Our laboratory customers warm and incubate small samples, and water baths are messy and a contamination risk. We want to offer a digital dry block heater that holds four blocks at once and is supplied with one set of four.

1. Volume: 1,500 a year.
2. It takes the blocks laboratories already own, each 95 x 76 x 51 mm. The supplied set holds at least sixteen 1.5 ml tubes, twenty-four 0.5 ml tubes, sixteen 12 x 75 mm tubes and five 28 mm vials. Each block also takes a thermometer stem up to 7 mm.
3. Blocks are changed daily, sometimes hot and with all four in place.
4. Temperature can be set from 5 °C above the room to 120 °C in 0.1 °C steps, with a timer. Both are readable at once.
5. Four empty blocks go from 23 °C to 100 °C within 25 minutes on 230 V.
6. Size with blocks, without cords or tubes: at most 230 mm wide, 500 mm deep and 110 mm high. Mass with blocks: at most 7.5 kg.
7. At 120 °C in a 23 °C room, the outer case stays below 65 °C.
8. If the temperature control fails with the heat on, heating stops before the blocks pass 170 °C and does not restart by itself.
9. A 50 ml spill among the blocks must not reach anything electrical. The outside is wiped with 70% ethanol.
10. It withstands a hand leaning on any block with 150 N, or on the controls with 80 N.
11. Keys work at 2 to 5 N and can be felt through gloves.
12. It connects to a standard IEC C13 mains cord and to our external probe, which has a three-pin DIN plug. It also holds the probe's support rod, 12 to 12.7 mm in diameter.
13. It must pass IEC 61010-1 and IEC 61010-2-010.

# The design

## Four blocks inside 230 mm

The blocks fix the plan. Four in a row across the bench need 4 x 76 = 304 mm, which is too wide. A row from front to back needs a well about 306 mm long. With the roof ahead of and behind the well, a keypad and the rod holder, that comes to about 550 mm, which is too deep.

Two by two remains, in either direction. The roof needs about 24 mm beside the well for the seal and the case edge. With the 95 mm sides across, the case is about 242 mm wide. With the 76 mm sides across, it is 203 mm, so I take that.

The opening is 154 x 193 mm, which gives the blocks 2 and 3 mm of play before coating. Over 100 K the longer pair grows 190 x 0.0000236 x 100 = 0.45 mm, so hot blocks still lift out.

The heated plate lies 40 mm below the roof's underside. A 51 mm block then stands 9.5 mm above the case, enough for fingertips on a cold one. A hot block, or the first out of a full well, needs more, so the thermometer hole's mouth is tapped M8 x 0.75 for a screw-in lifter. One is packed loose with every heater: a stainless rod with a plastic handle, which is not drawn.

## Heating 3.5 kg of aluminium

The four blocks weigh about 2.9 kg and the plate about 0.6 kg. At 300 W, 3.5 kg x 900 J/kgK x 77 K / 300 W = 810 s, or 13.5 minutes before losses. That leaves margin within 25 minutes.

Cartridge heaters would need a plate about 12 mm thick to hold 6.5 mm cartridges. That adds 0.64 kg and two and a half minutes, and puts the heat in along lines. A 150 x 186 mm silicone mat spreads it at about 1.1 W/cm² and allows a 6 mm plate of 6061-T6. The mat is vulcanised on, with 8 mm of silicone sponge below it.

Only weight presses a block on the plate, so the plate is faced flat.

## A well that holds water but not the case's heat

A steel well welded to the roof would be watertight, but it is also a heat path. Its wall is about 712 mm round and 1.52 mm thick. Between 120 °C and a 58 °C roof it would carry 50 W/mK x 0.00108 m² x 62 K / 0.04 m = 84 W.

Instead, the wall is a loose steel ring between two silicone sponge seals, and the plate hangs from the roof on four stainless M4 pillars. Each pillar carries about 16 x 0.000019 x 62 / 0.04 = 0.5 W.

The pillars also set the squeeze. Each 3 mm seal is compressed by 0.9 mm, or 30%. The lower seal lies in a groove in the plate, and every hole in the plate is outside that groove. The ring stands 1.5 mm behind the roof opening, so a block's sharp corner cannot catch in the ring's bent corners.

The plate's screw holes are 5 mm for M4. At 124 mm from the centre the plate moves 0.29 mm over 100 K, within the 0.5 mm of play.

## Steel case, moulded nose

At 1,500 a year, laser cutting and folding make the housing, base, well ring and roof stiffeners without dedicated press tools. All are 1.52 mm DC01, powder coated. The process asks for one gauge, holes clear of the bends, and bare earth points.

The housing is an inverted channel. Under its roof, where the pillars pull, two angles are spot-welded, one ahead of the well and one behind. Each is 180 mm long, 13 mm wide and 12 mm deep, and ends 5.5 mm short of the roof's bends, where little bending is left. The base is a floor and rear panel in one piece. The roof folds down outside that panel, so a spill runs off behind it.

The front carries a sloped keypad recess, display windows, screw bosses and a bowed, tapering outline. Folding cannot give these in one piece, so the nose is injection moulded in flame-retardant PC-ABS with a 2.3 mm wall. Its lip reaches 20 mm under the roof, and drain holes in the base lie below the lip's edge. One mould slide forms the recess and another forms the two lower insert holes. The four slanted insert holes are drilled afterwards.

The blocks are sawn, milled, drilled and anodised. Conical tube holes are drilled in 0.8 mm diameter steps.

## Keys under an unbroken film

Wet gloves and ethanol rule out gaps round the keys. One clear PET film covers the whole keypad. Under it, seven 10 mm steel domes work through 0.4 mm in a 0.5 mm spacer. The spacer is smoked film, so it also backs the display windows. Two four-digit displays show temperature and time together.

## Mains at the back, a second way to stop the heat

The C14 inlet, 5 V supply and solid-state relay stand on the rear panel, under unbroken roof. The sensor board lies in the cooler space under the nose. Air enters through the floor and leaves through six slots in the rear panel.

A platinum sensor on the plate controls the relay. If the relay fails closed, a separate 140 °C cut-out in series with the mat opens and stays open until it is reset by hand. The housing, base, plate and well ring each have an earth connection. The unit draws 310 / 230 = 1.35 A behind a 5 A fuse.

The domes, displays, pillars, mat, cut-out, sensor, relay, supply, inlet, socket and fasteners are bought.

The rod holder is an aluminium block with a 13 mm bore and an M5 thumb screw pointing rearward, where fingers have room.

## Order of assembly

1. Fit clinch nuts, studs and standoffs to the steel parts; weld the roof stiffeners and the ring; coat.
2. With the housing on its roof, fit the rim seal, ring and pillars.
3. Build up the plate with mat, insulation, sensor, cut-out and floor seal; screw it to the pillars.
4. Laminate the keypad on the nose, fit the control board, and hook the nose under the roof.
5. Fit out the base, connect the harness with the base beside the housing, slide it in and screw it on.
6. Test the well with water, then earth and insulation; load the blocks and calibrate.

## Check against the brief

The model does not yet include the lifting tool required in item 3.

1. Volume: the processes suit 1,500 a year; not costed.
2. Blocks and tubes: met. Four blocks take 152 x 190 mm of the 154 x 193 mm opening. The set holds 20, 30, 20 and 6, where 16, 24, 16 and 5 are asked, and each block has a 7.3 mm thermometer hole for stems up to 7 mm.
3. Changing blocks: missed for customers' own blocks, which may lack the lifter's thread. The supplied blocks have it, so the lifter takes them out hot or from a full well. Before release, every heater must also come with a lifting tool for blocks without the thread. How it grips a block that has neighbours on two sides and tube holes of any size is to be worked out, and its hold on hot blocks is to be tested.
4. Range and setting: both displays are provided; the range, the 0.1 °C steps and the timer depend on the processor's software and are to be tested.
5. Heating time: 13.5 minutes before losses; to be tested.
6. Size and mass: met. About 205 mm wide, 443 mm deep with the rod screw backed off, 98.5 mm high and 6.7 kg, against limits of 230, 500 and 110 mm and 7.5 kg.
7. Case temperature: estimated at 58 °C at the well's rim; to be tested.
8. Runaway: the cut-out opens at 140 °C nominal; the overshoot is to be tested.
9. Spill: 50 ml in the 1,890 mm² gap round the blocks stands 26 mm deep, and the ring reaches 38 mm above the plate. Sealing and ethanol resistance are to be tested.
10. Leaning: met by the sum for the roof. With 150 N at the outer corner of a front block, the worst pillar pulls about 170 N. Treated as a hinged strip 53.5 mm wide, the roof without stiffeners would see 5.4 N m / 20.6 mm³ = 260 MPa. DC01 may yield from 140 MPa. A stiffener that carries all of it alone sees 5.4 N m / 54 mm³ = 100 MPa. The side walls hold the strip's ends and lower this, but it is the first thing to load-test. The 80 N on the keypad is also to be tested.
11. Keys: 3.4 N domes, about 3.7 N through the film; to be tested.
12. Connections: met, with a C14 inlet, three-pin DIN socket and 13 mm rod bore for rods of 12 to 12.7 mm.
13. Standards: to be tested.

I accept three trade-offs. The cut-out is reset inside the case, so a trip means opening the unit. There is no mains switch; the cord is the disconnect. The well has no drain, so a spill stays until it is wiped out.

design.py (build123d, millimetres) builds the pieces and their assembly, and ends with product, the parts list, where each made piece names the folder of its shop programs. Its other words: bodies: what moves as one, the first standing still; joins: how the copies of a body hold; joints: a tree, each at 0 in the pose drawn; holds_by: the pair that keeps a setting, or hand, or load; loose: taken away before the rest moves; flexible: thin and springy; stops: copies that meet at the end of a range; cables: drawn only; order: each copy with the way it comes from, and how far; show: about six seconds of the product at work; comes_out: pulls right out; prop: only held or worked on; carries: the load of its use; yearly: how many are made in a year; spec: the ratings, loads, sizes and flows of such a product. Part 1 of 2:

FILE: design.py
"""Digital dry block heater for four blocks: 230 V, 310 W, ambient +5 to 120 C."""
from functools import cache
from math import cos, radians, sin, tan

from build123d import *


# Steel case; y = 0 is the seam between nose and housing
WIDTH, HEIGHT, LENGTH = 203, 89, 316
SHEET, BEND_R = 1.52, 1.52  # 16 gauge
EDGE_R, LEDGE_R, LEAN = 6, 4, 3
EDGE_BREAK = 0.3  # the cut edges of housing and base are brushed before the coat
FOOT_H, LEDGE_Z, PLINTH_X = 13, 37, 83
FLANGE, RELIEF_W, RELIEF_L, PANEL_GAP, TONGUE_INSET = 16, 2, 4, 0.4, 0.5
REAR_FLANGE_X, REAR_FLANGE_H = 93, 16  # the roof folds down outside the rear panel, so that spills run off
FLOOR_Z, ROOF_Z, PANEL_Y = FOOT_H + SHEET, HEIGHT - SHEET, LENGTH + PANEL_GAP
REAR_Y = PANEL_Y + SHEET
CASE_SCREWS = [(x, y) for x in (-74, 74) for y in (24, 160, 302)]
REAR_SCREWS = [(x, 79) for x in (-68, 68)]
BOND_Y, BOND_Z, LINER_BOND = 270, 26, (-36, 66)  # earth studs of housing and liner
STUD_D, STUD_L, STANDOFF_D, CLINCH_D, CASE_CLEAR, M4_CLEAR, M3_CLEAR, SOCKET_PILOT = 4, 8, 4.2, 5.4, 5.2, 4.5, 4, 2.3

# Well and heater. The plate hangs from the roof on four stainless pillars, and the liner stands between two sponge seals that they draw together.
# So the well holds a spill, and little heat reaches the case: with the blocks at 120 C in a room of 23 C, the roof is at 58 C at most, the sides at 49 C
WELL_W, WELL_L, WELL_Y, WELL_RELIEF = 154, 193, 150, 1.2  # the roof's opening; four hot blocks need 1.7 of play
SETBACK = 1.5  # of the liner behind the opening: a block's sharp edge clears its bent corners
LINER_X, LINER_Y = WELL_W / 2 + SETBACK, WELL_L / 2 + SETBACK
PLATE_W, PLATE_L, PLATE_T, PLATE_R, PILLAR_L = 170, 234, 6, 4, 40
PLATE_TOP = ROOF_Z - PILLAR_L
PLATE_Z = PLATE_TOP - PLATE_T
SEAL_T, SQUEEZE, RIM_SEAL_W, RIM_SEAL_BACK = 3, 0.9, 6, 0.5  # 30%, about 100 N all round
GROOVE, CORNER_D, SEAL_PLAY = 3.2, 6.4, 0.1  # the groove is as deep as wide; its corners leave room for the liner's welds
GROOVE_X, GROOVE_Y = LINER_X + SHEET / 2, LINER_Y + SHEET / 2
LINER_Z, LINER_TOP = PLATE_TOP - GROOVE + SEAL_T - SQUEEZE, ROOF_Z - SEAL_T + SQUEEZE
MOUNT_X, MOUNT_Y, MOUNT_HOLE = 60, 109, 5  # outside the seal; the play takes the plate's growth and the studs' scatter
MAT_W, MAT_L, MAT_T = 150, 186, 1.5  # 300 W takes plate and blocks, 3.5 kg, to 100 C in 14 minutes plus losses
MAT_LEADS, LEADS_W, LEADS_L = (50, 85), 24, 16
INSULATION_T = 8  # keeps the floor near 49 C with the blocks at 120 C
CUTOUT, CUTOUT_PITCH, SENSOR, PLATE_EARTH = (-22, MOUNT_Y), 24, (0, -MOUNT_Y), (-74, MOUNT_Y)  # on the plate's dry margins, within 1 K of its middle
PLATE_TAPS = [*((CUTOUT[0] + x, MOUNT_Y) for x in (-CUTOUT_PITCH / 2, CUTOUT_PITCH / 2)), SENSOR]
MOUNTS = [(x, y) for x in (-MOUNT_X, MOUNT_X) for y in (-MOUNT_Y, MOUNT_Y)]
STIFFENER_Y, STIFFENER_W, STIFFENER_H, STIFFENER_L = MOUNT_Y + 5, 13, 12, 180  # angles under the roof, just outside the pillars that pull at it

# Heat blocks, standard 95 x 76 x 51: bore, depth, drill point, columns, rows, both pitches, thermometer hole, steps of the taper
BLOCK_W, BLOCK_L, BLOCK_H, BLOCK_GAP, MOUTH, LEAD_IN = 76, 95, 51, 0.4, 0.5, 1
THERMOMETER_D, THERMOMETER_DEPTH, POINT = 7.3, 40, 140  # for stems to 7
LIFTER_D, LIFTER_PITCH, LIFTER_DEPTH = 8, 0.75, 10  # the same hole's mouth is tapped for a screw-in lifter, packed loose with every heater
STEP_D, STEP_H = 0.8, 2  # a conical tube's taper is drilled in steps, 0.1 to 0.5 from its wall, for want of a form drill
MICRO = (11.1, 38, POINT, 4, 5, 18.5, 19.5, (0, 10), 8)  # 1.5 ml tubes
MINI = (8.1, 28, POINT, 5, 6, 15.5, 15.5, (7.75, 15.5), 5)  # 0.5 ml tubes
TUBE = (13, 46, POINT, 4, 5, 17.5, 18.5, (0, 9.25), 0)  # 12 x 75 tubes
VIAL = (29, 45, 180, 2, 3, 34.5, 30.5, (0, -15.25), 0)  # 28 mm vials
TUBE_SEAT = 1.68  # a round-bottomed tube sinks so far into the drill's point
BLOCK_X, BLOCK_Y = (BLOCK_W + BLOCK_GAP) / 2, (BLOCK_L + BLOCK_GAP) / 2

# Nose. An outline is: half of its corners (x, y, radius) from the back, and the middle of its bowed front
SLOPE, CREASE_Y, CREASE_R, WALL, DRAFT, LEDGE_RISE = 26.5, -6.5, 10, 2.3, 1, 2
NOSE_PLAN = ([(103, 20, 0), (102.3, -16, 60), (93.5, -80.5, 22)], -92)
PLINTH_PLAN = ([(84, 20, 0), (80, -48, 26)], -54)
OUTER_RADII, INNER_RADII = (5, 3.5), (1.7, 0.6)  # round the face, round the ledge
PLINTH_R = 1.5  # where the plinth meets the ledge, in line with the housing's bend; one wall more within
LIP_L, LIP_T, LIP_H, LIP_ROOT, LIP_PLAY, LIP_DRAFT = 20, 2.1, 7, 24, 0.6, 0.6  # it laps under the roof
LIP_STUDS, LIP_HOLE, LIMITER_L = [(x, 11) for x in (-50, 50)], 6.6, 2  # the nuts bear on steel sleeves
NOSE_SCREWS, BOSS_W, BOSS_H, INSERT_D, INSERT_DEPTH = [(x, -46) for x in (-45, 45)], 8, 7.5, 4, 5.5  # through the base into the plinth
GATE_W, GATE_T, GATE_NOTCH = 8, 1.8, 3  # the base is notched under the scar of the mould's gate
FACE = Plane((0, CREASE_Y, HEIGHT), (1, 0, 0), (0, -sin(radians(SLOPE)), cos(radians(SLOPE))))

# Keypad, in the plane of the face
KEYPAD_PLAN = ([(97.5, -5.5, 7), (87, -76.5, 16)], -88)
CIRCUIT_T, SPACER_T, FILM_T, KEYPAD_GAP = 0.8, 0.5, 0.125, 0.3
RECESS = CIRCUIT_T + SPACER_T + 2 * FILM_T
FACE_T = RECESS + WALL
CHANNELS, KEY_ROW, ARROW_STEP = (-56, 12.5), -47, 7.25  # temperature and time
WINDOWS, WINDOW_W, WINDOW_H = [(x, -39.5) for x in CHANNELS], 31.5, 14.5
KEYS = {f"{channel} {key}": (x + dx, KEY_ROW + dy, 12.5) for channel, x in zip(("temperature", "time"), CHANNELS)
        for key, dx, dy in (("on", 23, 0), ("up", 41, ARROW_STEP), ("down", 41, -ARROW_STEP))} | {"standby": (74.5, KEY_ROW, 15)}
LAMPS, LAMP_D = [*((x, y) for y in (-22.5, -28.5) for x in (-70, -57.5)), (-23, KEY_ROW), (68.5, -59.5)], 3.2
HOT_LAMP, HOT_R = (-55, -13.5), 6
LAMP_BAY = ((-64, -27.5), 19, 15)  # the nose's opening behind the four mode lamps
SLIT, HINGE_W, POCKET_EDGE, DOME_D, KEY_TRAVEL = 0.8, 2, 0.5, 10, 0.4
DISPLAY_W, DISPLAY_H, DISPLAY_T, DISPLAY_PLAY = 30, 14, 7.2, 0.7
VENT_Y, VENT_W = -66, 3  # the pockets share their air
TAIL, TAIL_W, TAIL_H = (70, -20), 16, 9

# Control board behind the face
BOARD_T, CONTROL_W, CONTROL_H, CONTROL_V = 1.6, 154, 58, -36
CONTROL_DEPTH = 1 + DISPLAY_T  # the displays back the window film, and the lamps end just behind the key circuit
BOSSES = [(x, y) for x in (-44, 44) for y in (-18, -52)]
NOTCH_W, NOTCH_H, BOARD_HOLE = 18, 20, 3.2

# On the base: all mains parts stand on the rear panel, and the sensor board lies in the cool under the nose
FEET, FOOT_D, FOOT_HOLE = [(x, y) for x in (-62, 62) for y in (-9, 288)], 24, 6.4
SENSOR_BOARD, SENSOR_W, SENSOR_L, STANDOFF_H = (0, -14), 66, 46, 8
SENSOR_HOLES = [(x, y) for x in (-28, 28) for y in (-18, 18)]
SUPPLY, SUPPLY_OFF, SUPPLY_HOLES = (22, 49), 10, [(x, z) for x in (-28, 28) for z in (-19, 19)]
RELAY, RELAY_PITCH = (-33, 49), 47.6
CLIPS, CLIP_HOLE = [(34, y) for y in (220, 70)], 4.8
EARTH_STUDS = [(-40, 284), (-40, 262)]
AIR_D, SOUND_HOLES = 3.5, [(x, y) for x in range(42, 67, 6) for y in range(-38, -25, 6)]  # under the beeper
DRAINS = [(x, LIP_L) for x in range(-54, 55, 12)]  # under the lip's edge; they also let air in
VENTS, VENT_SLOT = [(s * x, 56) for s in (-1, 1) for x in (85, 90, 95)], (28, 2.5)  # in the rear panel's wings
INLET, INLET_W, INLET_H, PANEL_PLAY = (-66, 54), 27, 31, 0.5  # the coat takes 0.16 of the play
SOCKET, SOCKET_D, SOCKET_PITCH, SOCKET_PINS = (66, 56), 15, 22.2, [(-3.5, 0), (0, -3.5), (3.5, 0)]
HOLDER_Z, HOLDER_W, HOLDER_D, HOLDER_H, ROD_Y, ROD_BORE = 55, 36, 23, 24, 9, 13  # the knob points rearward, free all round
HOLDER_SCREW_X, HOLDER_THREAD, HOLDER_DRILL = 12, 10, 12
NECK_D, NECK_H = 14, 4  # the holder steps back round its thread, so that fingertips pass
THUMB_L, THUMB_PLAIN, THUMB_PITCH, ROD_D = 16, 3, 0.8, 12  # DIN 653 M5: its shank is plain under the head
THUMB_TIP = HOLDER_D + THUMB_PLAIN - THUMB_L

LOW = (Align.CENTER, Align.CENTER, Align.MIN)
HIGH = (Align.CENTER, Align.CENTER, Align.MAX)
CUT = Mode.SUBTRACT


def side_x(z):
    """The outside of the leaning side wall at height z."""
    return WIDTH / 2 - (HEIGHT - EDGE_R - z) * tan(radians(LEAN))


def mirrored(half):
    return [(-x, *rest) for x, *rest in half[::-1]] + half


# Middle lines of the bent sections: corners with their inside radii
MID = SHEET / 2
HOUSING_LINE = mirrored([(side_x(HEIGHT - MID) - MID, HEIGHT - MID, EDGE_R - SHEET), (side_x(LEDGE_Z + MID) - MID, LEDGE_Z + MID, LEDGE_R - SHEET),
                         (PLINTH_X - MID, LEDGE_Z + MID, BEND_R), (PLINTH_X - MID, FLOOR_Z + MID, BEND_R), (PLINTH_X - FLANGE, FLOOR_Z + MID, 0)])
REAR_FLANGE_LINE = [(LENGTH, HEIGHT - MID, 0), (REAR_Y + MID, HEIGHT - MID, BEND_R), (REAR_Y + MID, HEIGHT - REAR_FLANGE_H, 0)]
BEND = BEND_R + SHEET
BASE_LINE = [(PANEL_Y - BEND_R, FOOT_H + MID, 0), (PANEL_Y + MID, FOOT_H + MID, BEND_R), (PANEL_Y + MID, FOOT_H + BEND, 0)]
LINER_LINE = [(-GROOVE_X - MID, GROOVE_Y, 0), (GROOVE_X, GROOVE_Y, BEND_R), (GROOVE_X, -LINER_Y, 0)]
STIFFENER_LINE = [(-STIFFENER_Y - STIFFENER_W, ROOF_Z - MID, 0), (-STIFFENER_Y - MID, ROOF_Z - MID, BEND_R), (-STIFFENER_Y - MID, ROOF_Z - STIFFENER_H, 0)]


def bent(line):
    """The section of a sheet that follows a middle line."""
    edges, start = [], Vector(line[0][:2])
    for a, b, c in zip(line, line[1:], line[2:]):
        corner, r = Vector(b[:2]), b[2] + MID
        u, v = (Vector(a[:2]) - corner).normalized(), (Vector(c[:2]) - corner).normalized()
        back = r / tan(radians(u.get_angle(v)) / 2)
        if (corner + u * back - start).length > 1e-6:
            edges.append(Edge.make_line(start, corner + u * back))
        edges.append(Edge.make_tangent_arc(corner + u * back, -u, start := corner + v * back))
    if (Vector(line[-1][:2]) - start).length > 1e-6:
        edges.append(Edge.make_line(start, line[-1][:2]))
    with BuildSketch(mode=Mode.PRIVATE) as section:
        trace(edges, SHEET)
    return section.sketch


def outline(plan, inset=0):
    """A symmetric outline with tapering sides, a bowed front and round corners."""
    corners, front = mirrored(plan[0]), plan[1]
    with BuildSketch(mode=Mode.PRIVATE) as sketch:
        with BuildLine():
            Polyline([c[:2] for c in corners])
            ThreePointArc(corners[-1][:2], (0, front), corners[0][:2])
        make_face()
        for x, y, r in corners:
            if r:
                fillet(sketch.vertices().sort_by_distance((x, y))[0], r)
        if inset:
            offset(amount=-inset, kind=Kind.INTERSECTION, mode=Mode.REPLACE)
    face = sketch.face()
    return face if face.normal_at().Z > 0 else -face


def cut_edges(part):
    """The edges on both sides of a bent sheet, along its outline and its openings; round holes stay square, for what is clinched in them."""
    across = lambda e: e.geom_type == GeomType.LINE and abs(e.length - SHEET) < 1e-4
    return [e for f in part.faces() if any(map(across, f.edges())) for e in f.edges() if not across(e) and not e.is_closed]


def well_opening():
    with BuildSketch(mode=Mode.PRIVATE) as sketch:
        with Locations((0, WELL_Y)):
            Rectangle(WELL_W, WELL_L)
            with GridLocations(WELL_W, WELL_L, 2, 2):
                Circle(WELL_RELIEF)
    return sketch.sketch


def make_housing():
    with BuildPart() as part:
        with BuildSketch(Plane.XZ):
            add(bent(HOUSING_LINE))
        extrude(amount=-LENGTH)
        with Locations((0, LENGTH, FLOOR_Z)):  # room for the base's bend
            Box(WIDTH, 2 * RELIEF_W, 2 * RELIEF_L, mode=CUT)
        with BuildSketch(Plane.YZ):
            add(bent(REAR_FLANGE_LINE))
        extrude(amount=REAR_FLANGE_X, both=True)
        with BuildSketch(Plane.XY.offset(HEIGHT)):
            add(well_opening())
        extrude(amount=-SHEET, mode=CUT)
        with Locations([(x, y, FLOOR_Z) for x, y in CASE_SCREWS]):
            Cylinder(CLINCH_D / 2, SHEET, align=LOW, mode=CUT)
        with Locations([(x, REAR_Y, z) for x, z in REAR_SCREWS]):
            Cylinder(CASE_CLEAR / 2, 2 * SHEET, rotation=(90, 0, 0), mode=CUT)
        chamfer(cut_edges(part), EDGE_BREAK)
    return part.part


def make_liner():
    """Half of the well's wall, one end and one side; both edges are unbroken, for the seals."""
    with BuildPart() as part:
        with BuildSketch(Plane.XY.offset(LINER_Z)):
            add(bent(LINER_LINE))
        extrude(amount=LINER_TOP - LINER_Z)
    return part.part


def make_roof_stiffener():
    """An angle across the roof; its wide leg is spot-welded to the underside."""
    with BuildPart() as part:
        with BuildSketch(Plane.YZ):
            add(bent(STIFFENER_LINE))
        extrude(amount=STIFFENER_L / 2, both=True)
    return part.part


def groove(inset=0):
    """The plan of the plate's groove, or of the seal in it."""
    with BuildSketch(mode=Mode.PRIVATE) as sketch:
        Rectangle(2 * (GROOVE_X - inset) + GROOVE, 2 * (GROOVE_Y - inset) + GROOVE)
        Rectangle(2 * (GROOVE_X + inset) - GROOVE, 2 * (GROOVE_Y + inset) - GROOVE, mode=CUT)
        with GridLocations(2 * GROOVE_X, 2 * GROOVE_Y, 2, 2):
            Circle(CORNER_D / 2 - inset)
    return sketch.sketch


def make_floor_seal():
    with BuildPart() as part:
        extrude(groove(SEAL_PLAY), SEAL_T)
    return part.part


def make_rim_seal():
    w, l = WELL_W + 2 * RIM_SEAL_BACK, WELL_L + 2 * RIM_SEAL_BACK
    with BuildPart() as part:
        with BuildSketch():
            RectangleRounded(w + 2 * RIM_SEAL_W, l + 2 * RIM_SEAL_W, 4)
            RectangleRounded(w, l, 1, mode=CUT)
        extrude(amount=SEAL_T)
    return part.part


@cache
def base_floor():
    """The flat of the base's floor."""
    with BuildSketch(mode=Mode.PRIVATE) as sketch:
        add(outline(PLINTH_PLAN, TONGUE_INSET))
        Rectangle(WIDTH, LENGTH, align=(Align.CENTER, Align.MIN), mode=CUT)
        Rectangle(2 * PLINTH_X, PANEL_Y - BEND_R, align=(Align.CENTER, Align.MIN))
        with Locations((0, PLINTH_PLAN[1])):
            Rectangle(GATE_W + 4, 2 * GATE_NOTCH, mode=CUT)
        for d, places in ((CASE_CLEAR, CASE_SCREWS), (M3_CLEAR, NOSE_SCREWS), (FOOT_HOLE, FEET), (STANDOFF_D, FLOOR_STANDOFFS), (CLIP_HOLE, CLIPS), (AIR_D, SOUND_HOLES + DRAINS)):
            with Locations(places):
                Circle(d / 2, mode=CUT)
    return sketch.sketch


@cache
def rear_panel():
    """The flat of the rear panel, in x and z."""
    with BuildSketch(mode=Mode.PRIVATE) as sketch:
        corners = mirrored([(side_x(HEIGHT), HEIGHT, EDGE_R), (side_x(LEDGE_Z), LEDGE_Z, LEDGE_R), (PLINTH_X, LEDGE_Z, BEND_R), (PLINTH_X, FOOT_H + BEND, 0)])
        Polygon([c[:2] for c in corners[::-1]], align=None)
        for x, z, r in corners[1:-1]:
            fillet(sketch.vertices().sort_by_distance((x, z))[0], r)
        with Locations((0, HEIGHT)):  # under the roof's fold
            Rectangle(2 * (REAR_FLANGE_X + PANEL_PLAY), 2 * (BEND + PANEL_GAP), mode=CUT)
        with Locations(VENTS):
            SlotOverall(*VENT_SLOT, rotation=90, mode=CUT)
        for d, places in ((CLINCH_D, REAR_SCREWS), (STANDOFF_D, PANEL_STANDOFFS), (M4_CLEAR, HOLDER_SCREWS), (SOCKET_D + PANEL_PLAY, [SOCKET]), (SOCKET_PILOT, SOCKET_SCREWS)):
            with Locations(places):
                Circle(d / 2, mode=CUT)
        with Locations(INLET):
            Rectangle(INLET_W + PANEL_PLAY, INLET_H + PANEL_PLAY, mode=CUT)
    return sketch.sketch


FLOOR_STANDOFFS = [(SENSOR_BOARD[0] + x, SENSOR_BOARD[1] + y) for x, y in SENSOR_HOLES]
PANEL_STANDOFFS = [(SUPPLY[0] + x, SUPPLY[1] + z) for x, z in SUPPLY_HOLES]
RELAY_STUDS = [(RELAY[0], RELAY[1] + z) for z in (-RELAY_PITCH / 2, RELAY_PITCH / 2)]
HOLDER_SCREWS = [(x, HOLDER_Z) for x in (-HOLDER_SCREW_X, HOLDER_SCREW_X)]
SOCKET_SCREWS = [(SOCKET[0] + x, SOCKET[1]) for x in (-SOCKET_PITCH / 2, SOCKET_PITCH / 2)]


def make_base():
    with BuildPart() as part:
        with BuildSketch(Plane.XY.offset(FOOT_H)):
            add(base_floor())
        extrude(amount=SHEET)
        with BuildSketch(Plane.YZ):
            add(bent(BASE_LINE))
        extrude(amount=PLINTH_X, both=True)
        with BuildSketch(Plane.XZ.offset(-REAR_Y)):
            add(rear_panel())
        extrude(amount=SHEET)
        chamfer(cut_edges(part), EDGE_BREAK)
    return part.part


@cache
def nose_form(inside=False):
    """The nose as a solid: the sloped body on its plinth, or the room within them."""
    wall, face, slope = WALL * inside, FACE_T * inside, tan(radians(LEDGE_RISE))
    crease = CREASE_Y + (face - wall * cos(radians(SLOPE))) / sin(radians(SLOPE))
    top, ledge, below = HEIGHT - wall, LEDGE_Z + wall, 50 * inside
    tip = (top - ledge + crease * slope) / (tan(radians(SLOPE)) + slope)  # from the crease to where face and ledge would meet
    with BuildPart(mode=Mode.PRIVATE) as part:
        with BuildSketch(Plane.XY.offset(LEDGE_Z - WALL)):
            add(outline(NOSE_PLAN, wall))
        extrude(amount=HEIGHT)
        draft(part.faces().filter_by(Plane.XY, reverse=True), Plane.XY.offset(HEIGHT), -LEAN)
        with BuildSketch(Plane.YZ) as profile:
            Polygon((LIP_L, ledge - LIP_L * slope), (LIP_L, top + (LIP_L - crease) * tan(radians(DRAFT))), (crease, top), (crease - tip, ledge + (tip - crease) * slope), align=None)
            fillet(profile.vertices().sort_by_distance((crease, top))[0], CREASE_R - wall)
        extrude(amount=WIDTH, both=True, mode=Mode.INTERSECT)
        for way, r in zip((1, -1), INNER_RADII if inside else OUTER_RADII):
            edges = [e for f in part.faces() if way * f.normal_at().Z > 0.5 for e in f.edges()]
            fillet([e for e in edges if edges.count(e) == 1 and e.center().Y < LIP_L - 1], r)
        with BuildSketch(Plane.XY.offset(FLOOR_Z - below)):
            add(outline(PLINTH_PLAN, wall))
        extrude(amount=ledge + WALL - FLOOR_Z + below)
        split(bisect_by=Plane.XZ)
        foot = part.faces().sort_by(Axis.Z)[0].edges()
        walls = [f for f in part.faces() if f.center().Y < -1 and any(e in foot for e in f.edges())]
        fillet([e for f in walls for e in f.edges() if e.center().Z > ledge], PLINTH_R + wall)
    return part.part


@cache
def nose_fixings():
    """The lip that laps under the roof, and the bosses for the base and the control board."""
    high = CONTROL_DEPTH - FACE_T + 0.5
    tail = high / tan(radians(SLOPE - 2 * DRAFT))  # a board's boss runs forward into the face, so that the core draws
    with BuildPart(mode=Mode.PRIVATE) as part:
        with BuildSketch(Plane.XZ) as lip:
            for t, mode in ((0, Mode.ADD), (LIP_T, CUT)):
                with Locations((0, ROOF_Z - LIP_H)):
                    RectangleRounded(WIDTH - 2 * (SHEET + LIP_PLAY + t), 2 * (LIP_H - t), EDGE_R - SHEET - t, mode=mode)
            with Locations((0, ROOF_Z - 2 * LIP_H)):
                Rectangle(WIDTH, 2 * LIP_H, mode=CUT)
        extrude(amount=LIP_ROOT, taper=-LIP_DRAFT)
        with BuildSketch(Plane.XZ):  # its ends join the side walls
            with Locations([(s * (WIDTH / 2 - SHEET), ROOF_Z - LIP_H) for s in (-1, 1)]):
                Rectangle(2 * LIP_T, LIP_H, align=(Align.CENTER, Align.MIN))
        extrude(amount=LIP_ROOT, taper=-LIP_DRAFT)
        with BuildSketch(Plane.XZ.offset(-NOSE_SCREWS[0][1] - BOSS_W / 2)):
            with Locations([(x, FLOOR_Z) for x, _ in NOSE_SCREWS]):
                RectangleRounded(BOSS_W, 2 * BOSS_H, 2)
        extrude(amount=BOSS_W + 1, taper=-DRAFT)
        add(nose_form(), mode=Mode.INTERSECT)
        extrude(lip.sketch, amount=-LIP_L, taper=LIP_DRAFT)
        for x, y in BOSSES:
            for depth, more, run in ((CONTROL_DEPTH, 0, 0), (CONTROL_DEPTH - high, 1, tail)):
                with BuildSketch(FACE.offset(-depth)):
                    with Locations((x, y - run / 2)):
                        RectangleRounded(BOSS_W + more, BOSS_W + run + more, 3.5)
            loft()
    return part.part


@cache
def nose_openings():
    """The keypad's recess, the windows behind it and the lip's holes; their walls are upright, for the mould's top slide."""
    shift = tan(radians(SLOPE))  # of an upright wall along the face, for each mm of depth
    windows = [*((p, DISPLAY_W + 3 * DISPLAY_PLAY, DISPLAY_H + 2 * DISPLAY_PLAY) for p in WINDOWS), LAMP_BAY, *((p, LAMP_D + 1, LAMP_D + 2) for p in LAMPS[4:]),
               ((HOT_LAMP[0], HOT_LAMP[1] + 1), 1.6 * HOT_R, 1.4 * HOT_R), (TAIL, TAIL_W, TAIL_H)]
    with BuildPart(mode=Mode.PRIVATE) as part:
        with BuildSketch(FACE.offset(-RECESS)):
            add(outline(KEYPAD_PLAN))
            with Locations((0, -RECESS * shift)):
                add(outline(KEYPAD_PLAN))
        extrude(amount=HEIGHT, dir=(0, 0, 1))
        with BuildSketch(FACE.offset(-FACE_T)):
            for (x, y), w, h in windows:
                with Locations((x, y - WALL * shift / 2)):
                    RectangleRounded(w, h + WALL * shift, 1)
        extrude(amount=FACE_T, dir=(0, 0, 1))
        with Locations([(x, y, ROOF_Z - LIP_T) for x, y in LIP_STUDS]):
            Cylinder(LIP_HOLE / 2, HEIGHT, align=LOW)
    return part.part


def insert_holes():
    """For the inserts that take the base's two screws."""
    with BuildPart(mode=Mode.PRIVATE) as part:
        with Locations([(x, y, FLOOR_Z) for x, y in NOSE_SCREWS]):
            Cylinder(INSERT_D / 2, INSERT_DEPTH, align=LOW)
    return part.part


def make_nose():
    with BuildPart() as part:
        add(nose_form())
        add(nose_form(True), mode=CUT)
        add(nose_fixings())
        add([nose_openings(), insert_holes()], mode=CUT)
        with Locations([FACE.location * Pos(x, y, -RECESS) for x, y in BOSSES]):  # drilled, since the mould has no slanted pins
            Hole(INSERT_D / 2, CONTROL_DEPTH - RECESS)
    return part.part


def make_overlay():
    """One unbroken clear film, printed on its back; the print is left off."""
    with BuildPart() as part:
        extrude(outline(KEYPAD_PLAN, KEYPAD_GAP), FILM_T)
    return part.part


def pierced(window_w, window_h, radius):
    """An opaque layer of the keypad, open at the displays and lamps."""
    with BuildSketch(mode=Mode.PRIVATE) as sketch:
        add(outline(KEYPAD_PLAN, KEYPAD_GAP))
        with Locations(WINDOWS):
            RectangleRounded(window_w, window_h, radius, mode=CUT)
        with Locations(LAMPS):
            Circle(LAMP_D / 2, mode=CUT)
        with Locations(HOT_LAMP):
            RegularPolygon(HOT_R, 3, rotation=90, mode=CUT)
        fillet(sketch.vertices(Select.LAST), 0.9)
    return sketch.sketch


def make_dome_retainer():
    """Each dome sticks to a flap that a slit frees."""
    with BuildPart() as part:
        with BuildSketch():
            add(pierced(WINDOW_W, WINDOW_H, 2))
            for x, y, size in KEYS.values():
                with Locations((x, y)):
                    Rectangle(size, size, mode=CUT)
                    Rectangle(size - 2 * SLIT, size - 2 * SLIT)
                    Rectangle(HINGE_W, size / 2, align=(Align.CENTER, Align.MIN))
        extrude(amount=FILM_T)
    return part.part


def make_keypad_spacer():
    """Neutral smoked film, which passes red and green alike: it makes the domes' pockets and backs the windows."""
    with BuildPart() as part:
        with BuildSketch():
            add(outline(KEYPAD_PLAN, KEYPAD_GAP))
            for x, y, size in KEYS.values():
                with Locations((x, y)):
                    RectangleRounded(size - 2 * POCKET_EDGE, size - 2 * POCKET_EDGE, 0.5, mode=CUT)
                with Locations((x, (y + VENT_Y) / 2)):
                    Rectangle(VENT_W, y - VENT_Y, mode=CUT)
            left, right = KEYS["temperature on"][0], KEYS["standby"][0]
            with Locations(((left + right) / 2, VENT_Y)):
                Rectangle(right - left + VENT_W, VENT_W, mode=CUT)
        extrude(amount=SPACER_T)
    return part.part


def make_key_circuit():
    with BuildPart() as part:
        extrude(pierced(DISPLAY_W + 2 * DISPLAY_PLAY, DISPLAY_H + 2 * DISPLAY_PLAY, 1), CIRCUIT_T)
    return part.part


def make_control_board():
    with BuildPart() as part:
        with BuildSketch() as sketch:
            with Locations((0, CONTROL_V)):
                Rectangle(CONTROL_W, CONTROL_H)
            with Locations((CONTROL_W / 2, CONTROL_V + CONTROL_H / 2)):  # the keypad's tail passes here
                Rectangle(2 * NOTCH_W, 2 * NOTCH_H, mode=CUT)
            fillet(sketch.vertices(), 2)
            with Locations(BOSSES):
                Circle(BOARD_HOLE / 2, mode=CUT)
        extrude(amount=BOARD_T)
    return part.part


def make_sensor_board():
    with BuildPart() as part:
        with BuildSketch():
            RectangleRounded(SENSOR_W, SENSOR_L, 2)
            with Locations(SENSOR_HOLES):
                Circle(BOARD_HOLE / 2, mode=CUT)
        extrude(amount=BOARD_T)
    return part.part


def make_heated_plate():
    with BuildPart() as part:
        with BuildSketch():
            RectangleRounded(PLATE_W, PLATE_L, PLATE_R)
            with Locations(MOUNTS):
                Circle(MOUNT_HOLE / 2, mode=CUT)
            with Locations(PLATE_TAPS):
                Circle(3 / 2, mode=CUT)  # M3
            with Locations(PLATE_EARTH):
                Circle(4 / 2, mode=CUT)  # M4
        extrude(amount=PLATE_T)
        with BuildSketch(Plane.XY.offset(PLATE_T)):
            add(groove())
        extrude(amount=-GROOVE, mode=CUT)
    return part.part


def make_insulation():
    """Silicone sponge under the mat, notched for its leads."""
    with BuildPart() as part:
        with BuildSketch() as sketch:
            Rectangle(MAT_W, MAT_L)
            with Locations(MAT_LEADS):
                Rectangle(LEADS_W + 4, LEADS_L + 4, mode=CUT)
            fillet(sketch.vertices(), 2)
        extrude(amount=INSULATION_T)
    return part.part


def bores(kind):
    return [(p.position.X, p.position.Y) for p in GridLocations(kind[5], kind[6], kind[3], kind[4]).local_locations]


def drills(kind):
    """Diameter and depth of each drill that makes a bore, widest first."""
    bore, depth, *_, steps = kind
    return [(round(bore - k * STEP_D, 1), depth - (steps - k) * STEP_H) for k in range(steps + 1)]


def drilled(steps, point=POINT, mouth=MOUTH):
    """A hole from one drill after another, with its chamfer, downward from z = 0."""
    radii = [d / 2 for d, _ in steps]
    wall = [p for (d, depth), r in zip(steps, [*radii[1:], 0]) for p in ((d / 2, -depth), (r, -depth - (d / 2 - r) / tan(radians(point / 2))))]
    return turned((0, 0), (radii[0] + mouth, 0), (radii[0], -mouth), *wall)


def make_block(kind):
    tube_hole, thermometer_hole = drilled(drills(kind), kind[2]), drilled([(THERMOMETER_D, THERMOMETER_DEPTH)])
    with BuildPart() as part:
        Box(BLOCK_W, BLOCK_L, BLOCK_H, align=LOW)
        chamfer(part.edges().group_by(Axis.Z)[0], LEAD_IN)
        chamfer(part.edges().group_by(Axis.Z)[-1], MOUTH)
        with Locations([(x, y, BLOCK_H) for x, y in bores(kind)]):
            add(tube_hole, mode=CUT)
        with Locations((*kind[7], BLOCK_H)):
            add(thermometer_hole, mode=CUT)
            Cylinder(LIFTER_D / 2, LIFTER_DEPTH, align=HIGH, mode=CUT)  # M8 x 0.75
    return part.part


def make_rod_holder():
    """Takes a 12 to 12.7 mm support rod; two M4 threads toward the panel, M5 for the thumb screw."""
    tap_drill = drilled([(3.3, HOLDER_DRILL)], 118, 0.1)
    with BuildPart() as part:
        Box(HOLDER_W, HOLDER_D - NECK_H, HOLDER_H, align=(Align.CENTER, Align.MIN, Align.CENTER))
        Cylinder(NECK_D / 2, HOLDER_D, rotation=(-90, 0, 0), align=LOW)
        with Locations((0, ROD_Y)):
            Cylinder(ROD_BORE / 2, HOLDER_H, mode=CUT)
            Cylinder(5 / 2, HOLDER_D, rotation=(-90, 0, 0), align=LOW, mode=CUT)
        with Locations([Location((x, 0, 0), (90, 0, 0)) for x in (-HOLDER_SCREW_X, HOLDER_SCREW_X)]):
            Cylinder(4 / 2, HOLDER_THREAD, align=HIGH, mode=CUT)
            add(tap_drill, mode=CUT)
    return part.part


def turned(*profile):
    """A round piece from its (radius, z) outline."""
    with BuildPart(mode=Mode.PRIVATE) as part:
        with BuildSketch(Plane.XZ):
            Polygon(*profile, align=None)
        revolve(axis=Axis.Z)
    return part.part


def make_foot():
    """Cored from below; the barb on its stem snaps through the base."""
    r, neck = FOOT_D / 2, FOOT_HOLE / 2
    return turned((0, 8), (4, 8), (5, 0), (r - 2, 0), (r - 1, 1), (r, FOOT_H), (neck, FOOT_H), (neck, FLOOR_Z), (neck + 0.6, FLOOR_Z), (neck + 0.6, FLOOR_Z + 0.6),
                  (neck - 1, FLOOR_Z + 4), (0, FLOOR_Z + 4))


# Bought parts
def make_screw(d, length, head, high, tip=0):
    point = [(0.1 * d, -length), (d / 2, tip - length)] if tip else [(d / 2, -length)]
    return turned((0, -length), *point, (d / 2, 0), (head / 2, 0), (head / 2, high / 2), (0.3 * head, high), (0, high))


def make_ring(bore, d, high):
    return turned((bore / 2, 0), (d / 2, 0), (d / 2, high), (bore / 2, high))


def make_nut(d, flats, high):
    with BuildPart() as part:
        with BuildSketch():
            RegularPolygon(flats / 2, 6, major_radius=False)
            Circle(d / 2, mode=CUT)
        extrude(amount=high)
    return part.part


def unit(boxes=(), rounds=(), holes=()):
    """The outside of a bought unit: boxes (x, y, z, w, l, h), cylinders and holes (x, y, z, d, h), each standing on its z."""
    with BuildPart() as part:
        for *at, w, l, h in boxes:
            with Locations(tuple(at)):
                Box(w, l, h, align=LOW)
        for mode, items in ((Mode.ADD, rounds), (CUT, holes)):
            for *at, d, h in items:
                with Locations(tuple(at)):
                    Cylinder(d / 2, h, align=LOW, mode=mode)
    return part.part


def make_display(dots):
    """Four leaning digits of seven bars, and the points or the colon."""
    lean = 8
    with BuildPart() as part:
        Box(DISPLAY_W, DISPLAY_H, DISPLAY_T, align=LOW)
        with BuildSketch(Plane.XY.offset(DISPLAY_T)):
            with GridLocations(7.5, 0, 4, 1):
                with Locations([(y * tan(radians(lean)), y) for y in (-4, 0, 4)]):
                    Rectangle(2.8, 0.8)
                with Locations([(x + y * tan(radians(lean)), y) for x in (-2.1, 2.1) for y in (-2, 2)]):
                    Rectangle(0.8, 3, rotation=-lean)
            with Locations([(x + y * tan(radians(lean)), y) for x, y in dots]):
                Circle(0.5)
        extrude(amount=-0.3, mode=CUT)
    return part.part


def make_test_tube():
    with BuildPart() as part:
        Cylinder(6, 75, align=LOW)
        fillet(part.edges().sort_by(Axis.Z)[0], 5)
        offset(amount=-0.8, openings=part.faces().sort_by(Axis.Z)[-1])
    return part.part


def make_inlet():
    """IEC 60320 C14, facing +z, with the bay of its fuse drawer below the pins."""
    body = unit([(0, 0, -22, INLET_W, INLET_H, 22), (0, 0, 0, 30.5, 34.5, 2.5), *((x, y, -30, 4.8, 0.8, 8) for x, y in INLET_TABS)])
    with BuildPart() as part:
        add(body)
        with BuildSketch(Plane.XY.offset(2.5)):
            Polygon((-12, -3), (12, -3), (12, 8.5), (7.5, 13), (-7.5, 13), (-12, 8.5), align=None)
            with Locations((0, DRAWER_Y)):
                Rectangle(24, 9)
        extrude(amount=-17, mode=CUT)
        for x, y, length in ((-7, 3, 12), (7, 3, 12), (0, 7, 15)):
            with Locations((x, y, -14.5)):
                Box(2, 4, length, align=LOW)
    return part.part

INLET_TABS, DRAWER_Y = [(-7, -9), (7, 3), (0, 11)], -9.5  # live behind its fuse, neutral, earth

on_face = lambda x, y, depth: FACE.location * Pos(x, y, -depth)
on_rear = lambda x, z, out=0: Plane((x, REAR_Y + out, z), (-1, 0, 0), (0, 1, 0)).location  # facing out
in_rear = lambda x, z, depth=0: Plane((x, REAR_Y - depth, z), (1, 0, 0), (0, -1, 0)).location  # facing in
under_plate = lambda x, y, down=0: Location((x, WELL_Y + y, PLATE_Z - down), (0, 180, 0))
on_floor = lambda x, y, up=0: Pos(x, y, FLOOR_Z + up)
facing_down = lambda x, y, z: Location((x, y, z), (180, 0, 0))
BOND = Plane((SHEET - PLINTH_X, BOND_Y, BOND_Z), (0, 0, -1), (1, 0, 0)).location
EARTHS = [on_floor(*EARTH_STUDS[0]) * Rot(0, 0, 90), on_floor(*EARTH_STUDS[1]) * Rot(0, 0, -90), BOND * Rot(0, 0, 180),
          on_rear(*LINER_BOND, WELL_Y + LINER_Y + SHEET - REAR_Y) * Rot(0, 0, 90), under_plate(*PLATE_EARTH) * Rot(0, 0, 180)]  # inlet, bonding, housing, liner, plate
RELAY_SEAT = in_rear(*RELAY, SHEET)
LUG_T, WASHER_T, SMALL_WASHER_T, CONICAL_T, RELAY_FOOT = 0.8, 0.8, 0.4, 1, 3
STANDOFF_UP = STANDOFF_H - SHEET
BLOCKS = {"Microtube block": (-BLOCK_X, WELL_Y - BLOCK_Y), "Small tube block": (BLOCK_X, WELL_Y - BLOCK_Y),
          "Test tube block": (BLOCK_X, WELL_Y + BLOCK_Y), "Vial block": (-BLOCK_X, WELL_Y + BLOCK_Y)}
BLOCK_TOP = PLATE_TOP + BLOCK_H
MICROTUBE = tuple(a + b for a, b in zip(BLOCKS["Microtube block"], bores(MICRO)[0]))
TEST_TUBE = tuple(a + b for a, b in zip(BLOCKS["Test tube block"], bores(TUBE)[0]))
THUMB = on_rear(0, HOLDER_Z, THUMB_TIP)

if __name__ == "__main__":
    liner, stiffener, foot = make_liner(), make_roof_stiffener(), make_foot()
    nut, pillar, insert = make_nut(4, 7, 3.2), make_nut(4, 6, PILLAR_L), turned((1.5, 0), (INSERT_D / 2, 0), (INSERT_D / 2, -4), (1.5, -4))
    limiter = turned((2.15, 0), (3, 0), (3, LIMITER_L), (5, LIMITER_L), (5, LIMITER_L + CONICAL_T), (2.15, LIMITER_L + CONICAL_T))
    m3 = make_screw(3, 6, 5.7, 1.65)
    case_screw, m4, plate_screw = (make_screw(4, length, 8, 3.1) for length in (6, 8, 12))
    stud, standoff, washer = unit(rounds=[(0, 0, 0, STUD_D, STUD_L)]), make_ring(3, STANDOFF_D, STANDOFF_H), make_ring(4.3, 9, CONICAL_T)
    clinch = turned((2, -0.9), (CLINCH_D / 2, -0.9), (CLINCH_D / 2, 0), (3.95, 0), (3.95, 2), (2, 2))
    toothed, small_toothed = make_ring(4.3, 8, WASHER_T), make_ring(3.2, 6, SMALL_WASHER_T)
    lug = unit([(0, -8, 0, 4, 10, LUG_T), (0, -13, 0, 4, 7, 3.5)], [(0, 0, 0, 8, LUG_T)], [(0, 0, 0, 4.3, LUG_T)])
    dome, crown = turned((3.05, 0), (DOME_D / 2, 0), (DOME_D / 2, 0.1), (3.8, SPACER_T), (3.05, SPACER_T)), unit(rounds=[(0, 0, KEY_TRAVEL, 6, SPACER_T - KEY_TRAVEL)])
    mat = unit([(0, 0, 0, MAT_W, MAT_L, MAT_T), (*MAT_LEADS, MAT_T, LEADS_W, LEADS_L, 2.5)])
    cutout = unit([(0, 0, 0, 31, 7, LUG_T), (0, 0, 11.2, 4.8, 32, 0.8)], [(0, 0, 0, 16, 12), (0, 0, 12, 3, 4)], [(x, 0, 0, 3.3, LUG_T) for x in (-CUTOUT_PITCH / 2, CUTOUT_PITCH / 2)])
    sensor = unit([(7, 0, 0, 10, 4, LUG_T), (14, 0, 0, 12, 4, 4)], [(0, 0, 0, 7, LUG_T)], [(0, 0, 0, 3.2, LUG_T)])
    supply = unit([(0, 0, 0, 63.5, 45.7, BOARD_T), (0, 0, BOARD_T, 20, 22, 18), (-26, 0, BOARD_T, 8, 12, 10), (26, 0, BOARD_T, 8, 12, 10)],
                  [(-15, 12, BOARD_T, 10, 18), (15, -12, BOARD_T, 8, 14)], [(x, y, 0, BOARD_HOLE, BOARD_T) for x, y in SUPPLY_HOLES])
    relay = unit([(0, 0, 0, 30, 57, RELAY_FOOT), (0, 0, 0, 30, 34, 12), *((x, y, 12, 4.8, 0.8, 6) for x in (-9, 9) for y in (-12, 12))],
                 holes=[(0, y, 0, M4_CLEAR, RELAY_FOOT) for y in (-RELAY_PITCH / 2, RELAY_PITCH / 2)])
    socket = unit([(0, 0, 0, 29, 8, 1), *((x, y, -20, 1.5, 0.5, 6) for x, y in SOCKET_PINS)], [(0, 0, 0, 19, 1), (0, 0, -14, SOCKET_D, 14)],
                  [*((x, 0, 0, 3.2, 1) for x in (-SOCKET_PITCH / 2, SOCKET_PITCH / 2)), *((x, y, -8, 1.5, 9) for x, y in SOCKET_PINS)])
    clip = unit([(0, 0, 0, 14, 8, 2), (-6, 0, 0, 2, 8, 11), (6, 0, 0, 2, 8, 11), (0, 0, 9.5, 14, 8, 1.5)], [(0, 0, -SHEET, CLIP_HOLE, SHEET), (0, 0, -SHEET - 2, CLIP_HOLE + 1, 2)])
    drawer = unit([(0, 0, -14.5, 23.8, 8.8, 17), (0, 0, 2.5, 10, 2, 5)])
    thumb_screw = unit(rounds=[(0, 0, 0, 5, THUMB_L), (0, 0, THUMB_L, 20, 4)])
    microtube = turned((0, -38.5), (1.8, -38), (5.4, -20.5), (5.4, 0), (6.5, 0), (6.5, 2.2), (0, 2.2))
    lip_seats, relay_seats = [facing_down(x, y, ROOF_Z) for x, y in LIP_STUDS], [in_rear(x, z, SHEET) for x, z in RELAY_STUDS]
    pillar_seats = [facing_down(x, WELL_Y + y, ROOF_Z) for x, y in MOUNTS]
    insert_seats = [on_face(x, y, CONTROL_DEPTH) * Rot(180, 0, 0) for x, y in BOSSES] + [facing_down(x, y, FLOOR_Z) for x, y in NOSE_SCREWS]

    assembly = Compound(children=[
        Location() * make_housing(),  # Housing-1
        *[Location((0, WELL_Y, 0), (0, 0, a)) * liner for a in (0, 180)],  # Well liner
        *[Location((0, WELL_Y, 0), (0, 0, a)) * stiffener for a in (0, 180)],  # Roof stiffener
        Pos(0, WELL_Y, ROOF_Z - SEAL_T) * make_rim_seal(),  # Rim seal-1
        Pos(0, WELL_Y, PLATE_TOP - GROOVE) * make_floor_seal(),  # Floor seal-1
        Location() * make_base(),  # Base-1
        Location() * make_nose(),  # Nose-1
        on_face(0, 0, RECESS) * make_key_circuit(),  # Key circuit-1
        on_face(0, 0, RECESS - CIRCUIT_T) * make_keypad_spacer(),  # Keypad spacer-1
        on_face(0, 0, 2 * FILM_T) * make_dome_retainer(),  # Dome retainer-1
        on_face(0, 0, FILM_T) * make_overlay(),  # Overlay-1
        *[on_face(x, y, RECESS - CIRCUIT_T) * dome for x, y, _ in KEYS.values()],  # Key dome
        *[on_face(x, y, RECESS - CIRCUIT_T) * crown for x, y, _ in KEYS.values()],  # Dome crown
        on_face(0, 0, CONTROL_DEPTH + BOARD_T) * make_control_board(),  # Control board-1
        on_face(*WINDOWS[0], CONTROL_DEPTH) * make_display([(x - 0.5, -4) for x in (-7.5, 0, 7.5, 15)]),  # LED display-1
        on_face(*WINDOWS[1], CONTROL_DEPTH) * make_display([(0, -2), (0, 2)]),  # Clock display-1
        *[seat * insert for seat in insert_seats],  # Insert
        Pos(0, WELL_Y, PLATE_Z) * make_heated_plate(),  # Heated plate-1
        under_plate(0, 0) * mat,  # Heater mat-1
        under_plate(0, 0, MAT_T) * make_insulation(),  # Insulation-1
        under_plate(*CUTOUT) * cutout,  # Thermal cut-out-1
        under_plate(*SENSOR) * sensor,  # Plate sensor-1
        *[under_plate(x, y, LUG_T) * small_toothed for x, y in PLATE_TAPS],  # Toothed washer M3
        *[under_plate(x, y, LUG_T + SMALL_WASHER_T) * m3 for x, y in PLATE_TAPS],  # Screw M3
        *[on_floor(x, y, STANDOFF_UP + BOARD_T) * m3 for x, y in FLOOR_STANDOFFS],  # Screw M3
        *[in_rear(x, z, SUPPLY_OFF + BOARD_T) * m3 for x, z in PANEL_STANDOFFS],  # Screw M3
        *[seat * Pos(0, 0, z) * m3 for seat, z in zip(insert_seats, [BOARD_T] * 4 + [SHEET] * 2)],  # Screw M3
        *[on_rear(x, z, 1) * make_screw(2.9, 6.5, 5.5, 2.4, 2.3) for x, z in SOCKET_SCREWS],  # Socket screw
        *[seat * pillar for seat in pillar_seats],  # Pillar
        *[on_floor(x, y, SHEET) * clinch for x, y in CASE_SCREWS],  # Clinch nut
        *[in_rear(x, z, SHEET) * clinch for x, z in REAR_SCREWS],  # Clinch nut
        *[under_plate(x, y, CONICAL_T) * plate_screw for x, y in MOUNTS],  # Plate screw
        *[in_rear(x, z, SHEET + WASHER_T) * m4 for x, z in HOLDER_SCREWS],  # Screw M4
        EARTHS[4] * Pos(0, 0, WASHER_T + LUG_T) * m4,  # Screw M4-3
        *[seat * stud for seat in lip_seats + relay_seats + EARTHS[:4] + pillar_seats],  # Stud
        *[seat * limiter for seat in lip_seats],  # Compression limiter
        *[seat * Pos(0, 0, RELAY_FOOT) * washer for seat in relay_seats],  # Washer
        *[under_plate(x, y) * washer for x, y in MOUNTS],  # Washer
        *[seat * toothed for seat in EARTHS],  # Toothed washer
        *[in_rear(x, z, SHEET) * toothed for x, z in HOLDER_SCREWS],  # Toothed washer
        *[seat * Pos(0, 0, WASHER_T) * lug for seat in EARTHS],  # Earth lug
        *[seat * Pos(0, 0, z + CONICAL_T) * nut for seat, z in zip(lip_seats + relay_seats, [LIMITER_L] * 2 + [RELAY_FOOT] * 2)],  # Nut
        *[seat * Pos(0, 0, WASHER_T + LUG_T) * nut for seat in EARTHS[:4]],  # Nut
        *[on_floor(x, y, -SHEET) * standoff for x, y in FLOOR_STANDOFFS],  # Standoff
        *[in_rear(x, z) * make_ring(3, STANDOFF_D, SUPPLY_OFF) for x, z in PANEL_STANDOFFS],  # Supply standoff
        on_floor(*SENSOR_BOARD, STANDOFF_UP) * make_sensor_board(),  # Sensor board-1
        in_rear(*SUPPLY, SUPPLY_OFF) * supply,  # Power supply-1
        RELAY_SEAT * relay,  # Solid-state relay-1
        *[on_floor(x, y) * clip for x, y in CLIPS],  # Cable clip
        on_rear(*INLET) * make_inlet(),  # Mains inlet-1
        on_rear(*INLET) * Pos(0, DRAWER_Y) * drawer,  # Fuse drawer-1
        on_rear(*SOCKET) * socket,  # Probe socket-1
        Pos(0, REAR_Y, HOLDER_Z) * make_rod_holder(),  # Rod holder-1
        THUMB * thumb_screw,  # Thumb screw-1
        *[facing_down(x, y, FOOT_H) * case_screw for x, y in CASE_SCREWS],  # Case screw
        *[on_rear(x, z, SHEET) * case_screw for x, z in REAR_SCREWS],  # Case screw
        *[Pos(x, y) * foot for x, y in FEET],  # Foot
        Pos(*BLOCKS["Microtube block"], PLATE_TOP) * make_block(MICRO),  # Microtube block-1
        Pos(*BLOCKS["Small tube block"], PLATE_TOP) * make_block(MINI),  # Small tube block-1
        Pos(*BLOCKS["Test tube block"], PLATE_TOP) * make_block(TUBE),  # Test tube block-1
        Pos(*BLOCKS["Vial block"], PLATE_TOP) * make_block(VIAL),  # Vial block-1
        Pos(*MICROTUBE, BLOCK_TOP) * microtube,  # Microtube-1
        Pos(*TEST_TUBE, BLOCK_TOP - TUBE[1] - TUBE_SEAT) * make_test_tube(),  # Test tube-1
    ])


def copies(name, last, first=1):
    return [f"{name}-{n}" for n in range(first, last + 1)]


def at(place, x=0, y=0, z=0):
    return [round(v, 2) for v in (place * Pos(x, y, z)).position]


def wire(colour, *points, d=2.4):
    """Silicone-insulated wire; 0.75 mm2 unless a size is given."""
    return {"d": d, "finish": f"{colour} rubber", "through": [["case", list(p)] for p in points]}


def put(names, way, travel=30):
    return {"put": [names] if isinstance(names, str) else names, "from": list(way), "travel": travel}


def made(folder, material, finish):
    return {"folder": folder, "material": material, "finish": finish}


UP, DOWN, FRONT, BACK, RIGHT = (0, 0, 1), (0, 0, -1), (0, -1, 0), (0, 1, 0), (1, 0, 0)
OUT, IN = tuple(FACE.z_dir), tuple(-FACE.z_dir)
WHITE, ALUMINIUM = "#f4f5f7 paint", "aluminium 6061-T6"

# Connectors of the boards, in each board's own plane
KEY_PLUG, LINK_PLUG = (48, -36), (20, -58)
SENSOR_PLUGS = {"supply": (-14, 17), "probe": (14, 17), "relay": (-27, 0), "plate": (-14, -17), "link": (10, -17)}
plug = lambda name, dx=0, dy=0, high=6: at(on_floor(*SENSOR_BOARD, STANDOFF_UP + BOARD_T), SENSOR_PLUGS[name][0] + dx, SENSOR_PLUGS[name][1] + dy, high)
inlet_tab = lambda n: at(on_rear(*INLET), *INLET_TABS[n], -29)
supply_pin = lambda x, y: at(in_rear(*SUPPLY, SUPPLY_OFF), x, y, BOARD_T + 10)
relay_tab = lambda x, y: at(RELAY_SEAT, x, y, 17.5)
cutout_tab = lambda y: at(under_plate(*CUTOUT), 0, y, 11.6)
mat_lead = lambda dx: at(under_plate(0, 0), MAT_LEADS[0] + dx, MAT_L / 2, MAT_T + 1.3)
clipped = lambda dx, z: [at(on_floor(x, y), dx, dy, z) for x, y in CLIPS for dy in (10, -10)]  # from the back to the front
lug_end = lambda n: at(EARTHS[n], 0, -16.5, WASHER_T + 2)
socket_pin = lambda x, y: at(on_rear(*SOCKET), x, y, -19.5)

BLOCK_BODIES = [name.lower() for name in BLOCKS]
DISPLAYS = ["LED display-1", "Clock display-1"]
THUMB_OUT, ROD_FREE, ROD_TURN = (round(360 * (THUMB_TIP - tip) / THUMB_PITCH) for tip in (HOLDER_D + 0.5, ROD_Y + ROD_BORE / 2, ROD_Y - ROD_BORE / 2 + ROD_D))
STUD_ON = {"Housing-1": [*copies("Stud", 2), "Stud-7", *copies("Stud", 12, 9)], "Base-1": copies("Stud", 6, 3), "Well liner-1": ["Stud-8"]}
product = {
    "name": "Digital dry block heater, four blocks",
    "yearly": 1500,
    "pieces": {
        "Housing": made("housing", "steel DC01", WHITE),
        "Well liner": made("well_liner", "steel DC01", WHITE),
        "Roof stiffener": made("roof_stiffener", "steel DC01", WHITE),
        "Base": made("base", "steel DC01", WHITE),
        "Nose": made("nose", "PC-ABS V0", "#f4f5f7 plastic"),
        "Overlay": made("overlay", "PET", "clear") | {"flexible": True},
        "Dome retainer": made("dome_retainer", "polyester film", "#cfd1c8 plastic") | {"flexible": True},
        "Keypad spacer": made("keypad_spacer", "polyester film", "#909090 clear"),
        "Key circuit": made("key_circuit", "FR4", "green"),
        "Control board": made("control_board", "FR4", "green"),  # the processor's program is left out
        "Sensor board": made("sensor_board", "FR4", "green"),
        "Heated plate": made("heated_plate", ALUMINIUM, "aluminium"),
        **{name: made(name.lower().replace(" ", "_"), ALUMINIUM, "grey anodised aluminium") for name in BLOCKS},
        "Rod holder": made("rod_holder", ALUMINIUM, "grey anodised aluminium"),
        # These three are closed-cell sponge, a quarter as dense as the solid grade and far softer
        "Insulation": made("insulation", "silicone", "#8a8d90 rubber"),
        "Rim seal": made("rim_seal", "silicone", "#b4bcc2 rubber"),
        "Floor seal": made("floor_seal", "silicone", "black rubber"),
        "Foot": made("foot", "rubber EPDM", "black rubber"),
        **{name: {"bought": "snap dome switch 10 mm, round, 3.4 N", "material": "stainless spring steel 301", "finish": "stainless steel"} for name in ("Key dome", "Dome crown")},
        **{name: {"bought": f"LED display, 4 digits 9 mm with {dots}, red, common cathode, 0.3 W", "finish": "#200808 plastic", "inside": "#ff2a1a plastic", "grams": 4}
           for name, dots in (("LED display", "decimal points"), ("Clock display", "colon"))},
        "Heater mat": {"bought": "silicone heater mat 150 x 186, 230 V 300 W, rated 200 C", "material": "silicone", "finish": "#b5532f rubber", "grams": 60},
        "Thermal cut-out": {"bought": "manual-reset bimetal thermal cut-out 140 C, 250 V 10 A, side tabs", "finish": "black plastic", "grams": 6},  # stays open until it is reset by hand
        "Plate sensor": {"bought": "Pt1000 temperature sensor in a ring lug, to 250 C", "finish": "stainless steel", "grams": 2},
        "Power supply": {"bought": "open-frame power supply 230 V to 5 V 10 W", "finish": "#2f6b3c plastic", "grams": 60},
        "Solid-state relay": {"bought": "solid-state relay 240 V 5 A, input 3 to 15 V", "finish": "black plastic", "grams": 35},
        "Mains inlet": {"bought": "snap-in IEC C14 inlet 250 V 10 A with fuse drawer, fuse 5 x 20 F 5 A", "finish": "black plastic", "grams": 18},
        "Fuse drawer": {"bought": "snap-in IEC C14 inlet 250 V 10 A with fuse drawer, fuse 5 x 20 F 5 A", "finish": "black plastic", "grams": 4},
        "Probe socket": {"bought": "DIN panel socket, 3 pins", "finish": "nickel", "grams": 7},
        "Thumb screw": {"bought": "knurled thumb screw DIN653 M5x16", "material": "stainless steel 303", "finish": "stainless steel",
                        "threads": [{"male": True, "d": 5, "pitch": THUMB_PITCH, "from": [0, 0, THUMB_L - THUMB_PLAIN], "to": [0, 0, 0]}]},
        "Cable clip": {"bought": "push-in cable clip 10 mm", "material": "PA6", "finish": "white plastic", "flexible": True},
        "Compression limiter": {"bought": "flanged compression limiter M4, 6 x 2", "material": "mild steel S235", "finish": "zinc steel"},
        "Earth lug": {"bought": "crimp ring terminal M4", "material": "copper", "finish": "tin"},
        "Toothed washer": {"bought": "serrated lock washer DIN6798 A4.3", "material": "spring steel", "finish": "zinc steel"},
        "Toothed washer M3": {"bought": "serrated lock washer DIN6798 A3.2", "material": "spring steel", "finish": "zinc steel"},
        "Microtube": {"bought": "microcentrifuge tube 1.5 ml", "material": "PP medical", "finish": "clear", "grams": 2, "prop": True},
        "Test tube": {"bought": "test tube 12 x 75", "material": "glass", "finish": "clear", "grams": 5, "prop": True},
        "Socket screw": {"bought": "TAPPING 2.9x6.5"},  # a nut has no room beside the socket; each holds 850 N in the sheet, against a plug's 20
        "Case screw": {"bought": "ISO7045 M4x6"},
        "Insert": {"bought": "INSERT M3x4"},
        "Pillar": {"bought": "hexagon spacer M4 x 40, 6 across flats, tapped through", "material": "stainless steel 303", "finish": "stainless steel",
                   "threads": [{"male": False, "d": STUD_D, "pitch": 0.7, "from": [0, 0, 0], "to": [0, 0, PILLAR_L]}]},
        "Screw M3": {"bought": "ISO7380 M3x6"},
        "Plate screw": {"bought": "ISO7045 M4x12"},
        "Screw M4": {"bought": "ISO7045 M4x8"},
        "Clinch nut": {"bought": "CLINCH M4"},
        "Stud": {"bought": "flangeless capacitor-discharge weld stud M4x8", "material": "mild steel S235", "finish": "copper",
                 "threads": [{"male": True, "d": STUD_D, "pitch": 0.7, "from": [0, 0, 0], "to": [0, 0, STUD_L]}]},
